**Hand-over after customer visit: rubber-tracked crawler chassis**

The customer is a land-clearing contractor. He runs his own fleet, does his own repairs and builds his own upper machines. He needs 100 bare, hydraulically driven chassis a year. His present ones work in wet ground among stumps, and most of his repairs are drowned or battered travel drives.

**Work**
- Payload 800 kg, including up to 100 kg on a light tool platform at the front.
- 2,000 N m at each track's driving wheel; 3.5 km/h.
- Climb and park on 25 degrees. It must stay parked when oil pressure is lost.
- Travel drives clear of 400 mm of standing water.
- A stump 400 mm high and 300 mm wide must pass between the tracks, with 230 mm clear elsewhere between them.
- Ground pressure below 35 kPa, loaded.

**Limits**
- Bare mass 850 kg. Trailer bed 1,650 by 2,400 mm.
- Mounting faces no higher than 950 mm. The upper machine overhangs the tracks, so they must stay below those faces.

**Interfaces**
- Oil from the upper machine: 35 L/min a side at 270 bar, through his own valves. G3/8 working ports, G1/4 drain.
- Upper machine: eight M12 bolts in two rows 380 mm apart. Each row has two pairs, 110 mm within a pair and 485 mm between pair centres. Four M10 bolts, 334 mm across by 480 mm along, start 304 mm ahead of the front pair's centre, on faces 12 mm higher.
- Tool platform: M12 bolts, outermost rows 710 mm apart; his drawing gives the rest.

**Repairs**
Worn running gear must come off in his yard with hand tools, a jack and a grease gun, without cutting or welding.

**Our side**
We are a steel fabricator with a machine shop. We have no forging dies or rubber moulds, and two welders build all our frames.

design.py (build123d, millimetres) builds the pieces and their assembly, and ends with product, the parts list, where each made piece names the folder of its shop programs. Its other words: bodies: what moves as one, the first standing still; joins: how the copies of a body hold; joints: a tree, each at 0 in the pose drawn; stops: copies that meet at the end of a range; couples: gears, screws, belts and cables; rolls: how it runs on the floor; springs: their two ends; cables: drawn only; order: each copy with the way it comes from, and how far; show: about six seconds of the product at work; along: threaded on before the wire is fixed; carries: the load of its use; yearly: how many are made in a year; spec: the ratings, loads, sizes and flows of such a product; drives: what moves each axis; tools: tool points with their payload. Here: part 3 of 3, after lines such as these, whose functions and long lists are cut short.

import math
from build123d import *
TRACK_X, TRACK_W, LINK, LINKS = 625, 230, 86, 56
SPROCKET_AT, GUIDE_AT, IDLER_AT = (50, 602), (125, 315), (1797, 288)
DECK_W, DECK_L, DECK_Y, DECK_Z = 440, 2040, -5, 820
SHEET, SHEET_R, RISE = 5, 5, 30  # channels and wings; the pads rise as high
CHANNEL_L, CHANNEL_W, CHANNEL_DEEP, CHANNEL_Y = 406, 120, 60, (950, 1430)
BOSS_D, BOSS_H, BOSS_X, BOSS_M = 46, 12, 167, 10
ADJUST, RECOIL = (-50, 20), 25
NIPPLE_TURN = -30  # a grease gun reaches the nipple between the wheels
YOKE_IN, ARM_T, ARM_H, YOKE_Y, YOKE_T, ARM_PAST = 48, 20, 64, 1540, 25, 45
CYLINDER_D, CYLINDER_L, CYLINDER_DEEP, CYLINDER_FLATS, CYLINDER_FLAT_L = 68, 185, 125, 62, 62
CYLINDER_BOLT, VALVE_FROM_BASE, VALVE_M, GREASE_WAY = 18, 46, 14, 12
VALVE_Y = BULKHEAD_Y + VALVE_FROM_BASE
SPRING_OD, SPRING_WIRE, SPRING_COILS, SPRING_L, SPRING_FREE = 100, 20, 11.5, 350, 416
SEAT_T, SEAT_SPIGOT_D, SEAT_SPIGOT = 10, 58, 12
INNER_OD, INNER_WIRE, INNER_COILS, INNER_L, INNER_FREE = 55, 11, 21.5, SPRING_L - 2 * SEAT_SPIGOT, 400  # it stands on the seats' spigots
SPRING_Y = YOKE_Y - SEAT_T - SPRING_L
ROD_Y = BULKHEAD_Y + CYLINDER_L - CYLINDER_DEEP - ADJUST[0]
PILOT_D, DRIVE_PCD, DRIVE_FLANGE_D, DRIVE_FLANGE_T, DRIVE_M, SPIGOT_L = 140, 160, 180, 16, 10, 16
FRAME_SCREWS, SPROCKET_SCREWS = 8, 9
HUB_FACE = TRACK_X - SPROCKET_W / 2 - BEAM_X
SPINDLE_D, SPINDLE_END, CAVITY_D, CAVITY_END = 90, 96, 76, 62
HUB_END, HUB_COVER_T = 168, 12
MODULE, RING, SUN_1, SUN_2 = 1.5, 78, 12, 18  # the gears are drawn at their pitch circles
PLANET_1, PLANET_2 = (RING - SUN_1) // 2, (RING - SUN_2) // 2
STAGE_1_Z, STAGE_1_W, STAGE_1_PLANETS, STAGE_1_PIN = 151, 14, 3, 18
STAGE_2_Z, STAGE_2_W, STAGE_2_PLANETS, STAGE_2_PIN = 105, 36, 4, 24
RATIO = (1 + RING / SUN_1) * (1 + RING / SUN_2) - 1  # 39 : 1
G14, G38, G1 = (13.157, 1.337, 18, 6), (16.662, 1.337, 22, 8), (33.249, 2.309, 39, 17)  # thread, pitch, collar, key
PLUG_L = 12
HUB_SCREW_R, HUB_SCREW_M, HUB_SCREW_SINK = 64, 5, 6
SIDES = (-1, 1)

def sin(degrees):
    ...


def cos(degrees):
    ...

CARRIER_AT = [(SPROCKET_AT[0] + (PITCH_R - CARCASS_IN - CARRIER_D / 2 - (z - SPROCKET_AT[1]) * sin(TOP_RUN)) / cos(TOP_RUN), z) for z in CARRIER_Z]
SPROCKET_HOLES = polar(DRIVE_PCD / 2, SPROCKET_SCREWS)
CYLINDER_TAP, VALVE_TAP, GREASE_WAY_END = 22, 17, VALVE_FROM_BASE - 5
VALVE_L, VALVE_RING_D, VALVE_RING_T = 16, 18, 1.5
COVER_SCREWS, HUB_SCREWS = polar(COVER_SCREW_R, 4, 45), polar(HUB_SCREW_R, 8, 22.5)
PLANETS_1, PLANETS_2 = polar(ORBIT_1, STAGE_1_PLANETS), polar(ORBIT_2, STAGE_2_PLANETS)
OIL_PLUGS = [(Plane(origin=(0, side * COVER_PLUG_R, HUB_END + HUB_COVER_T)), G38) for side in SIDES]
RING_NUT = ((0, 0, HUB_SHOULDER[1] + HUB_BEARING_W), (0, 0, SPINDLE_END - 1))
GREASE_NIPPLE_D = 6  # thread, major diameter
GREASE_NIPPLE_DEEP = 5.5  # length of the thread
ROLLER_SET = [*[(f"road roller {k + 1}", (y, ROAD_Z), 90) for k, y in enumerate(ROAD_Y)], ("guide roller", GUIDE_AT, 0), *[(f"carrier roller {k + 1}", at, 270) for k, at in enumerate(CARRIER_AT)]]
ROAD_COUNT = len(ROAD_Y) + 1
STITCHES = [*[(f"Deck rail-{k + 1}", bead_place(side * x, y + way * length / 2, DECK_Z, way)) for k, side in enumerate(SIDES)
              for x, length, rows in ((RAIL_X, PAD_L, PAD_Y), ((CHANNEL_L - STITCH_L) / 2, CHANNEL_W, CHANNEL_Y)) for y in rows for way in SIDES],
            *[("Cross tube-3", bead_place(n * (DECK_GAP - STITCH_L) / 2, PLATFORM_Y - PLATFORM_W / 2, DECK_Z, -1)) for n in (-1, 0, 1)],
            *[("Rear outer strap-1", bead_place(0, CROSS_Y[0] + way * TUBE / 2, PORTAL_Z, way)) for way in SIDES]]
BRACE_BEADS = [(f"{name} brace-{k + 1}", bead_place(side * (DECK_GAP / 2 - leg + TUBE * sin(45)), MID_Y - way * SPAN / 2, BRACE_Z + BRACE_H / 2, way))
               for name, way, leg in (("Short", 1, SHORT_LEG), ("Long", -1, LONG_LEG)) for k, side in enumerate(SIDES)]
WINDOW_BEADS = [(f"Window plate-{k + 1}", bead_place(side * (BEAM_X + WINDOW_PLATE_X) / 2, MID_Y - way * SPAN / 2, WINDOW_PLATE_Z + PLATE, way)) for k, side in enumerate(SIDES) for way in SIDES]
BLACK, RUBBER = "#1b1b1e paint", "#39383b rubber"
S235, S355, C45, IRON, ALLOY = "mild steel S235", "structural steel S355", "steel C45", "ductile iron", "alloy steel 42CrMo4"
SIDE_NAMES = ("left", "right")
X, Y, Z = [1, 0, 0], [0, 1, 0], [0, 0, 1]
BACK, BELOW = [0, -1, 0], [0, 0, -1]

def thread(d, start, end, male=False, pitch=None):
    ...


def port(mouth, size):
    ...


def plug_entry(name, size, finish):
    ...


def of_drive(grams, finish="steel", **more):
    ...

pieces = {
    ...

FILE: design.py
    "Drive hub": of_drive(5600, BLACK, threads=[*[thread(DRIVE_M, (x, y, HUB_FACE), (x, y, HUB_FACE - DRIVE_FLANGE_T)) for x, y in SPROCKET_HOLES],
                                                *[thread(HUB_SCREW_M, (x, y, HUB_END), (x, y, HUB_END - 14)) for x, y in HUB_SCREWS]]),
    "Valve cover screw": of_drive(34, "blackened steel", threads=[thread(DRIVE_M, (0, 0, 0), (0, 0, -40), True)]),
    "Hub cover screw": of_drive(4, "blackened steel", threads=[thread(HUB_SCREW_M, (0, 0, 0), (0, 0, -16), True)]),
    "Hub cover": of_drive(1300, BLACK, threads=[port(*p) for p in OIL_PLUGS]),
    "Motor rotor": of_drive(1700), "Swash plate": of_drive(580), "Brake pack": of_drive(740), "Hub bearing inner ring": of_drive(580), "Hub bearing outer ring": of_drive(290),
    "Ring nut": of_drive(175, threads=[thread(SPINDLE_D, *RING_NUT, pitch=1.5)]), "Fixed seal ring": of_drive(200), "Turning seal ring": of_drive(200),
    "Planet carrier": of_drive(620), "First planet": of_drive(180), "Second planet": of_drive(310),
    # The plugs come with the drive, and their sealing rings are left out
    "Port plug": plug_entry("G3/8", G38, "blackened steel"), "Oil plug": plug_entry("G3/8", G38, "blackened steel"),
    "Drain plug": plug_entry("G1/4", G14, "blackened steel"), "Spool plug": of_drive(80, "zinc steel", threads=[thread(G1[0], (0, 0, 0), (0, 0, -PLUG_L), True, G1[1])]),
    **{name: {"bought": "taper roller bearing 32006, 30 x 55 x 17", "material": "bearing steel 100Cr6", "finish": "ground steel", "grams": grams} for name, grams in (("Bearing inner ring", 114), ("Bearing outer ring", 56))},
    "Bearing shim": {"bought": "precision shim ring 30 x 36 x 0.5", "material": "steel", "finish": "steel", "grams": 1.2},
    "Roller seal": {"bought": "triple-lip grease seal 40 x 58 x 8, nbr on a steel case", "material": "rubber", "finish": "black rubber", "grams": 22},
    "Grease nipple": {"bought": "grease nipple M6, DIN 71412 A, straight", "material": "zinc steel", "finish": "zinc steel", "grams": 3.1, "threads": [thread(GREASE_NIPPLE_D, (0, 0, -GREASE_NIPPLE_DEEP), (0, 0, 0), True)]},
    "Dowel": {"bought": "ISO2338 8x20"},
    "Nut pin": {"bought": "slotted spring pin ISO 8752 5 x 28, heavy duty, 17.54 kN", "material": "spring steel", "finish": "oiled spring steel", "grams": 2.6},
    "Wiper": {"bought": "rod wiper 45 x 55 x 7/10, polyurethane in a steel case", "material": "TPU", "finish": "blue", "grams": 14},
    "Guide ring": {"bought": "rod guide tape 9.5 x 1.5, bronze-filled PTFE, cut to length", "material": "PTFE", "finish": "brown plastic", "grams": 6, "flexible": True},
    **{name: {"bought": "MAG welding wire ISO 14341 G3Si1, as laid", "material": S355, "finish": BLACK} for name in ("Stitch bead", "Brace bead", "Window bead", "Arch bead")},
    "Shaft seal": {"bought": "rotary shaft seal 35 x 52 x 7, type AS, nbr", "material": "rubber", "finish": "black rubber", "grams": 18},
    "Rod seal": {"bought": "hydraulic rod seal 45 x 55 x 7, polyurethane u-cup, 400 bar", "material": "TPU", "finish": "blue", "grams": 5.3},
    "Idler bush": {"bought": "wrapped composite bush 35 x 39 x 30", "material": "mild steel strip with sintered bronze and PTFE lining", "finish": "tin-plated steel", "grams": 52},
    "Grease valve": {"bought": "track adjuster grease valve M14x1.5, 19 across flats, with nipple", "material": "steel", "finish": "zinc steel", "grams": 38,
                     "threads": [thread(VALVE_M, (0, 0, 0), (0, 0, -VALVE_L), True)]},
    "Valve ring": {"bought": "copper sealing ring DIN 7603 A, 14 x 18 x 1.5", "material": "copper", "finish": "copper", "grams": 1.3},
    "Nut washer": {"bought": "heavy washer DIN 7349 M20, 21 x 40 x 8", "material": "steel", "finish": "zinc steel", "grams": 57}, "Lock nut": {"bought": "ISO7040 M20"},
    # Every bolt and screw is set with threadlocker. Bolts are class 8.8; the drive and sprocket screws are 12.9 at 75 N m, on bare faces, and hold 6000 N m by friction.
    **{name: {"bought": size, "finish": "blackened steel"} for name, size in (("Cover bolt", "ISO4017 M6x10"), ("Pedestal bolt", "ISO4017 M12x30"), ("Wheel bolt", "ISO4017 M12x30"),
                                                                              ("Cylinder bolt", "ISO4017 M12x50"), ("Idler bolt", "ISO4017 M16x40"), ("Drive screw", "ISO4762 M10x35"),
                                                                              ("Sprocket screw", "ISO4762 M10x40"), ("Yoke screw", "ISO4762 M10x45"), ("Set screw", "ISO4026 M10x25"))},
}


def nth(piece, k, each=1, after=0):
    """The copies of a piece in the kth of several like groups."""
    return [f"{piece}-{after + k * each + n + 1}" for n in range(each)]


def put(copies, way=None, travel=0):
    return {"put": copies, "from": way, "travel": travel} if way else {"put": copies}


def weld(copies, *others):
    return [[a, b, "weld"] for a in copies for b in others]


bodies, joins, joints, couples, stops, springs, drives = {"frame": []}, [], [], [], [], [], []
frame_steps, fitting_steps = [], []


def hinge(name, copies, x, y, z, on="frame"):
    bodies[name] = copies
    joints.append({"name": name, "type": "hinge", "on": on, "moves": name, "at": [x, y, z], "axis": [-1, 0, 0]})


for k, (side, hand) in enumerate(zip(SIDES, SIDE_NAMES)):
    x, out, inward = side * TRACK_X, [side, 0, 0], [-side, 0, 0]

    def one(piece):
        return f"{piece}-{k + 1}"

    # Beam: MAG fillet welds throughout.
    posts, caps, bars, walls = [one("Tall post"), one("Short post")], nth("Post cap", k, 2), nth("Guide bar", k, 4), [one("Bulkhead"), *nth("Diaphragm", k, 2)]
    joins += weld([*bars[:2], *walls, one("Beam floor"), one("Beam end"), one("Motor plate"), one("Gusset"), one("Window plate"), *posts], one("Beam channel"))
    joins += weld([*bars[2:], one("Cylinder seat"), one("Beam end"), one("Motor plate")], one("Beam floor")) + weld([one("Gusset")], one("Motor plate")) + [[a, b, "weld"] for a, b in zip(posts, caps)]
    frame_steps.append({"group": f"{hand} beam", "steps": [
        put([one("Beam channel")]), put(bars[:2], BELOW, 120), put(walls, BELOW, 120),
        {"group": f"{hand} floor", "steps": [put([one("Beam floor")]), put([*bars[2:], one("Cylinder seat")], Z, 30)]}, put([f"@{hand} floor"], BELOW, 50),
        put([one("Beam end")], Z, 130), put(posts, Z, 60), put(caps, Z, 30), put([one("Motor plate")], inward, 40)]})

    # Travel drive and sprocket
    sprocket, track = f"{hand} sprocket", one("Track")
    frame_screws, sprocket_screws = nth("Drive screw", k, FRAME_SCREWS), nth("Sprocket screw", k, SPROCKET_SCREWS)
    fixed = [*map(one, ("Drive housing", "Valve cover", "Swash plate", "Brake pack", "Ring nut", "Spool plug")), *nth("Hub bearing inner ring", k, 2), one("Fixed seal ring"), *nth("Valve cover screw", k, 4)]
    hub = [one("Drive hub"), one("Hub cover"), *nth("Hub bearing outer ring", k, 2), one("Turning seal ring"), *nth("Hub cover screw", k, 8)]
    joins += [[a, one("Drive housing"), "press"] for a in (one("Swash plate"), one("Brake pack"), one("Fixed seal ring"), *nth("Hub bearing inner ring", k, 2))]
    joins += [[a, one("Drive hub"), "press"] for a in (one("Turning seal ring"), *nth("Hub bearing outer ring", k, 2))]
    first, second = nth("First planet", k, STAGE_1_PLANETS), nth("Second planet", k, STAGE_2_PLANETS)
    hinge(sprocket, [*hub, *nth("Oil plug", k, 2), one("Sprocket"), *sprocket_screws], x, *SPROCKET_AT)
    hinge(f"{hand} rotor", [one("Motor rotor")], x, *SPROCKET_AT)
    hinge(f"{hand} planet carrier", [one("Planet carrier")], x, *SPROCKET_AT)
    couples += [{"follows": f"{hand} rotor", "drive": sprocket, "ratio": -RATIO, "between": [one("Motor rotor"), one("Hub cover")], "unit": True},
                {"follows": f"{hand} planet carrier", "drive": sprocket, "ratio": -RING / SUN_2, "between": [one("Planet carrier"), one("Hub cover")], "unit": True}]
    for stage, planets, centres, on, ratio in (("first", first, PLANETS_1, f"{hand} planet carrier", (1 + RING / SUN_2) * RING / PLANET_1), ("second", second, PLANETS_2, "frame", RING / PLANET_2)):
        for n, (planet, (a, b)) in enumerate(zip(planets, centres)):
            hinge(f"{hand} {stage} planet {n + 1}", [planet], x, SPROCKET_AT[0] + side * a, SPROCKET_AT[1] + b, on)
            couples.append({"follows": f"{hand} {stage} planet {n + 1}", "drive": sprocket, "ratio": ratio, "between": [planet, one("Drive hub")], "unit": True})
    # 15 cm3 x 39 at 270 bar and 80% gives 2010 N m; 35 L/min gives 60 rpm, or 3.7 km/h before leakage.
    drives.append({"joint": sprocket, "by": [one("Drive housing"), one("Motor rotor")], "rated": 2000, "peak": 2010, "speed": 359, "brake": True})

    for n, (name, at, way) in enumerate(ROLLER_SET):
        r, roller = k * len(ROLLER_SET) + n, f"{hand} {name}"
        pedestal, shaft, shim, nipple = (f"{piece}-{r + 1}" for piece in ("Pedestal", "Roller shaft", "Bearing shim", "Grease nipple"))
        inner, outer, sleeves, seals, wheel_caps, bolts, dowels = (nth(piece, r, 2) for piece in ("Bearing inner ring", "Bearing outer ring", "Seal sleeve", "Roller seal", "Wheel cap", "Wheel bolt", "Dowel"))
        wheels = nth("Road wheel", k * ROAD_COUNT + n, 2) if n < ROAD_COUNT else nth("Carrier wheel", k * len(CARRIER_AT) + n - ROAD_COUNT, 2)
        hinge(roller, [shaft, shim, *inner, *sleeves, *wheels, *wheel_caps, *bolts], x, *at)
        couples.append({"follows": roller, "drive": sprocket, "between": [wheels[0], one("Sprocket")], "belt": track})
        joins += [[a, shaft, "press"] for a in inner] + [[a, pedestal, "press"] for a in (*outer, *seals, *dowels)]
        ends, sole, off = list(enumerate([[-1, 0, 0], X])), [0, round(cos(way)), round(sin(way))], [0, -round(cos(way)), -round(sin(way))]
        # Each cup is pressed to its shoulder, and each cone to the collar with the shaft's far end supported: no force passes the rollers.
        fitting_steps += [{"group": roller, "steps": [
            put([pedestal]), put(dowels, sole, 20), *[put([outer[e]], end, 40) for e, end in ends],
            {"group": f"{roller} shaft", "steps": [put([shaft]), put([inner[0]], [-1, 0, 0], 60)]}, put([f"@{roller} shaft"], [-1, 0, 0], 120), put([shim], X, 60), put([inner[1]], X, 60),
            *[put([parts[e]], end, 50) for e, end in ends for parts in (sleeves, seals, wheels, wheel_caps, bolts)]]},
            put([f"@{roller}"], off, 60), put(nth("Pedestal bolt", r, 2), off, 40), put([nipple], [0, cos(way - 90 + NIPPLE_TURN), sin(way - 90 + NIPPLE_TURN)], 15)]

    # Idler on its yoke, the yoke on the sprung rod, the rod in the grease cylinder
    arms, bushes, seals, thrust, guides, bolts = (nth(piece, k, 2) for piece in ("Yoke arm", "Idler bush", "Shaft seal", "Thrust washer", "Guide cap", "Idler bolt"))
    adjuster, recoil, idler = f"{hand} adjuster", f"{hand} recoil", f"{hand} idler"
    bodies[adjuster] = [*map(one, ("Tension rod", "Rear seat", "Recoil spring", "Inner spring", "Nut washer", "Lock nut", "Nut pin"))]
    bodies[recoil] = [*arms, one("Yoke plate"), one("Front seat"), one("Nut guard"), one("Idler shaft"), *thrust, *guides, *bolts, *nth("Set screw", k, 2), *nth("Yoke screw", k, 4)]
    # The adjuster is set with a grease gun and held by the grease shut in behind the valve
    joints += [{"name": adjuster, "type": "slide", "on": "frame", "moves": adjuster, "at": [x, ROD_Y, IDLER_AT[1]], "axis": Y, "range": list(ADJUST), "holds_by": "load"},
               {"name": recoil, "type": "slide", "on": adjuster, "moves": recoil, "at": [x, YOKE_Y, IDLER_AT[1]], "axis": Y, "range": [-RECOIL, 0]}]
    hinge(idler, [one("Idler"), *bushes, *seals], x, *IDLER_AT, recoil)
    couples.append({"follows": idler, "drive": sprocket, "between": [one("Idler"), one("Sprocket")], "belt": track})
    stops += [{"joint": adjuster, "at": ADJUST[0], "between": [one("Tension rod"), one("Grease cylinder")]}, {"joint": adjuster, "at": ADJUST[1], "between": [guides[0], one("Beam channel")]},
              {"joint": recoil, "at": -RECOIL, "between": [one("Front seat"), one("Tension rod")]}, {"joint": recoil, "at": 0, "between": [one("Yoke plate"), one("Nut washer")]}]
    springs += [{"copy": one(piece), "from": [adjuster, [x, y, IDLER_AT[1]]], "to": [recoil, [x, y + length, IDLER_AT[1]]]}
                for piece, y, length in (("Recoil spring", SPRING_Y, SPRING_L), ("Inner spring", SPRING_Y + SEAT_SPIGOT, INNER_L))]
    joins += weld([one("Front seat"), one("Nut guard")], one("Yoke plate")) + [[a, one("Idler"), "press"] for a in (*bushes, *seals)] + [[one("Nut pin"), one("Tension rod"), "press"]]
    joins += [[one(piece), one("Grease cylinder"), how] for piece, how in (("Rod seal", "snap"), ("Guide ring", "snap"), ("Wiper", "press"))]
    fitting_steps += [
        {"group": f"{hand} tensioner", "steps": [
            put([one("Yoke plate")]), put([one("Front seat")], BACK, 30),
            {"group": f"{hand} rod", "steps": [put([one("Tension rod")]), put([one("Rear seat")], Y, 470), put([one("Inner spring")], Y, 455), put([one("Recoil spring")], Y, 455)]},
            put([f"@{hand} rod"], BACK, 130),
            put([one("Nut washer")], Y, 75), put([one("Lock nut")], Y, 75), put([one("Nut pin")], Z, 40), put([one("Nut guard")], Y, 80),
            # Guide ring and seal are folded, and spring into their grooves
            {"group": f"{hand} cylinder", "steps": [put([one("Grease cylinder")]), *[{"put": [one(piece)], "in_place": "opened"} for piece in ("Guide ring", "Rod seal")], put([one("Wiper")], Y, 20)]},
            put([f"@{hand} cylinder"], BACK, 100),
            {"group": idler, "steps": [put([one("Idler")]), *[put([parts[e]], end, 50) for e, end in ends for parts in (bushes, seals)], put([one("Idler shaft")], X, 150),
                                       *[put([parts[e]], end, 40) for e, end in ends for parts in (thrust, arms)]]},
            put([f"@{idler}"], Y, 70), put(nth("Yoke screw", k, 4), BACK, 55), put(nth("Set screw", k, 2), Y, 35)]},
        put([f"@{hand} tensioner"], Y, 950), put([one("Cylinder bolt")], BELOW, 60), put([one("Valve ring")], Z, 40), put([one("Grease valve")], Z, 50),
        *[put([parts[e]], end, 50) for e, end in ends for parts in (guides, bolts)],
        put([*fixed, *hub, one("Motor rotor"), one("Planet carrier"), *first, *second], out, 120), put(frame_screws, inward, 120), put([one("Sprocket")], out, 130), put(sprocket_screws, out, 50),
        put(nth("Oil plug", k, 2), out, 20), put(nth("Port plug", k, 2), Z, 20), put([one("Drain plug")], BELOW, 20),
        {"put": [track], "in_place": "wound"},  # the endless track is levered on from the side with the idler drawn back, then pumped taut
        put([one("Access cover")], Z, 20), put(nth("Cover bolt", k, 2), Z, 20)]

    # The centre frame on this side
    joins += weld([*nth("Rear portal plate", 0, 2), *nth("Front portal plate", 0, 2), "Rear outer strap-1", "Rear inner strap-1", "Front inner strap-1", one("Foot cap")], one("Beam channel"))
    joins += weld([one("Foot cap")], "Front outer strap-1")
    joins += weld([one("Motor plate"), one("Gusset")], "Rear portal plate-1") + weld([*nth("Stay", k, 2), one("Stay cover")], one("Gusset"), one("Beam channel")) + weld(nth("Stay", k, 2), one("Stay cover"))
    joins += weld([one("Window plate"), one("Stringer")], "Rear portal plate-2", "Front portal plate-1") + weld([one("Short brace")], "Rear portal plate-2", one("Stringer"))
    joins += weld([one("Long brace")], "Front portal plate-1", one("Stringer")) + weld([one("Hanger")], "Front inner strap-1")
    joins += weld([one("Stringer"), "End member-1", "End member-2", *nth("Cross tube", 0, 3), *nth("Pad leg", k, 4), *nth("Cross channel", 0, 2), "Platform channel-1",
                   f"{hand.capitalize()} wing-1", *nth("Stake pocket", k, 2)], one("Deck rail"))

for k, end in enumerate(("Rear", "Front")):
    plates, straps = nth(f"{end} portal plate", 0, 2), [f"{end} outer strap-1", f"{end} inner strap-1"]
    joins += weld(plates, *straps) + weld([f"Cross tube-{k + 1}"], straps[0]) + weld(nth("Boss", k, 2), f"Cross channel-{k + 1}")
    frame_steps.append({"group": f"portal {k + 1}", "steps": [put(plates[:1]), put(straps, Y, 30), put(plates[1:], Y, 30)]})
joins += weld(["Spine tube-1"], "Cross tube-3", "End member-2")
joins += [[leg, f"Side pad-{n + 1}", "weld"] for n in range(4) for leg in nth("Pad leg", n, 2)]
frame_steps += [
    put(["@left beam"]), put(["@portal 1", "@portal 2"], X, 150), put(["@right beam"], X, 150), put(["Foot cap-1"], [-1, 0, 0], 20), put(["Foot cap-2"], X, 20),
    put(nth("Gusset", 0, 2), Y, 50), put(nth("Stay", 0, 4), Y, 30), put(nth("Stay cover", 0, 2), Z, 350),
    put(nth("Window plate", 0, 2), Z, 40), put(nth("Stringer", 0, 2), Z, 100),
    put([*nth("Short brace", 0, 2), *nth("Long brace", 0, 2)], Z, 80), put(nth("Hanger", 0, 2), BELOW, 50),
    {"group": "deck", "steps": [put(["Deck rail-1"]), put(["End member-1", "End member-2", *nth("Cross tube", 0, 3)], Z, 80), put(["Deck rail-2"], Z, 80), put(["Spine tube-1"], Z, 80)]},
    put(["@deck"], Z, 50), *[{"group": f"pad {n + 1}", "steps": [put([f"Side pad-{n + 1}"]), put(nth("Pad leg", n, 2), BELOW, 20)]} for n in range(4)],
    put([f"@pad {n + 1}" for n in range(4)], Z, 50), put([*nth("Cross channel", 0, 2), "Platform channel-1"], Z, 50), put(nth("Boss", 0, 4), Z, 20),
    put(nth("Stake pocket", 0, 4), Z, 100), put(["Left wing-1"], [-1, 0, 0], 30), put(["Right wing-1"], X, 30)]

for piece, beads in (("Stitch bead", STITCHES), ("Brace bead", BRACE_BEADS), ("Window bead", WINDOW_BEADS), ("Arch bead", [("Rear portal plate-1", None)])):
    joins += [[copy, on, "weld"] for copy, (on, _) in zip(nth(piece, 0, len(beads)), beads)]
    frame_steps.append({"put": nth(piece, 0, len(beads)), "in_place": "poured"})

PAYLOAD, GREASE_BAR = 800, 210
product = {
    "name": "Rubber-tracked crawler chassis",
    "yearly": 100,
    "pieces": pieces, "bodies": bodies, "joins": joins, "joints": joints, "couples": couples, "stops": stops, "springs": springs, "drives": drives,
    "rolls": {"along": Y, "wheels": [["left road roller 1", "Road wheel-1"], ["right road roller 1", "Road wheel-13"]], "driven_by": "left road roller 1"},
    "tools": [{"on": "Cross channel-1", "at": [0, CHANNEL_Y[0], DECK_Z + RISE], "payload_kg": PAYLOAD}],
    "carries": [{"on": [*nth("Side pad", 0, 4), *nth("Boss", 0, 4)], "newtons": round(PAYLOAD * 9.81)}],
    # Supply: the upper machine's pump, 270 bar and 17 to 35 L/min a side, through its own spring-centred valves to the two G3/8 ports of each drive; G1/4 case drain.
    # Each brake is released by that pressure and applies without it. The chassis is sold with the ports plugged, and has no hoses, wiring, boards or sensors.
    "cables": [],
    "order": frame_steps + fitting_steps,
    "show": [{"move": {"left sprocket": 360, "right sprocket": 360}, "seconds": 2.5, "steady": True},
             {"move": {"left recoil": -RECOIL, "right recoil": -RECOIL}, "seconds": 0.5}, {"move": {"left recoil": 0, "right recoil": 0}, "seconds": 0.5},
             {"move": {"left sprocket": 0, "right sprocket": 0}, "seconds": 2.5, "steady": True}],
    "spec": {"grams": 765000, "size": [2 * TRACK_X + TRACK_W, None, DECK_Z + RISE + BOSS_H],
             "loads": [{"joint": "left sprocket", "newton_metres": 2000}, {"in": "Grease cylinder-1", "bar": GREASE_BAR}],
             "flows": [{"of": "grease", "bar": GREASE_BAR, "in": [TRACK_X, VALVE_Y, IDLER_AT[1] + CYLINDER_FLATS / 2 - VALVE_TAP], "out": [TRACK_X, ROD_Y - 10, IDLER_AT[1]], "bore": 4}]},
}
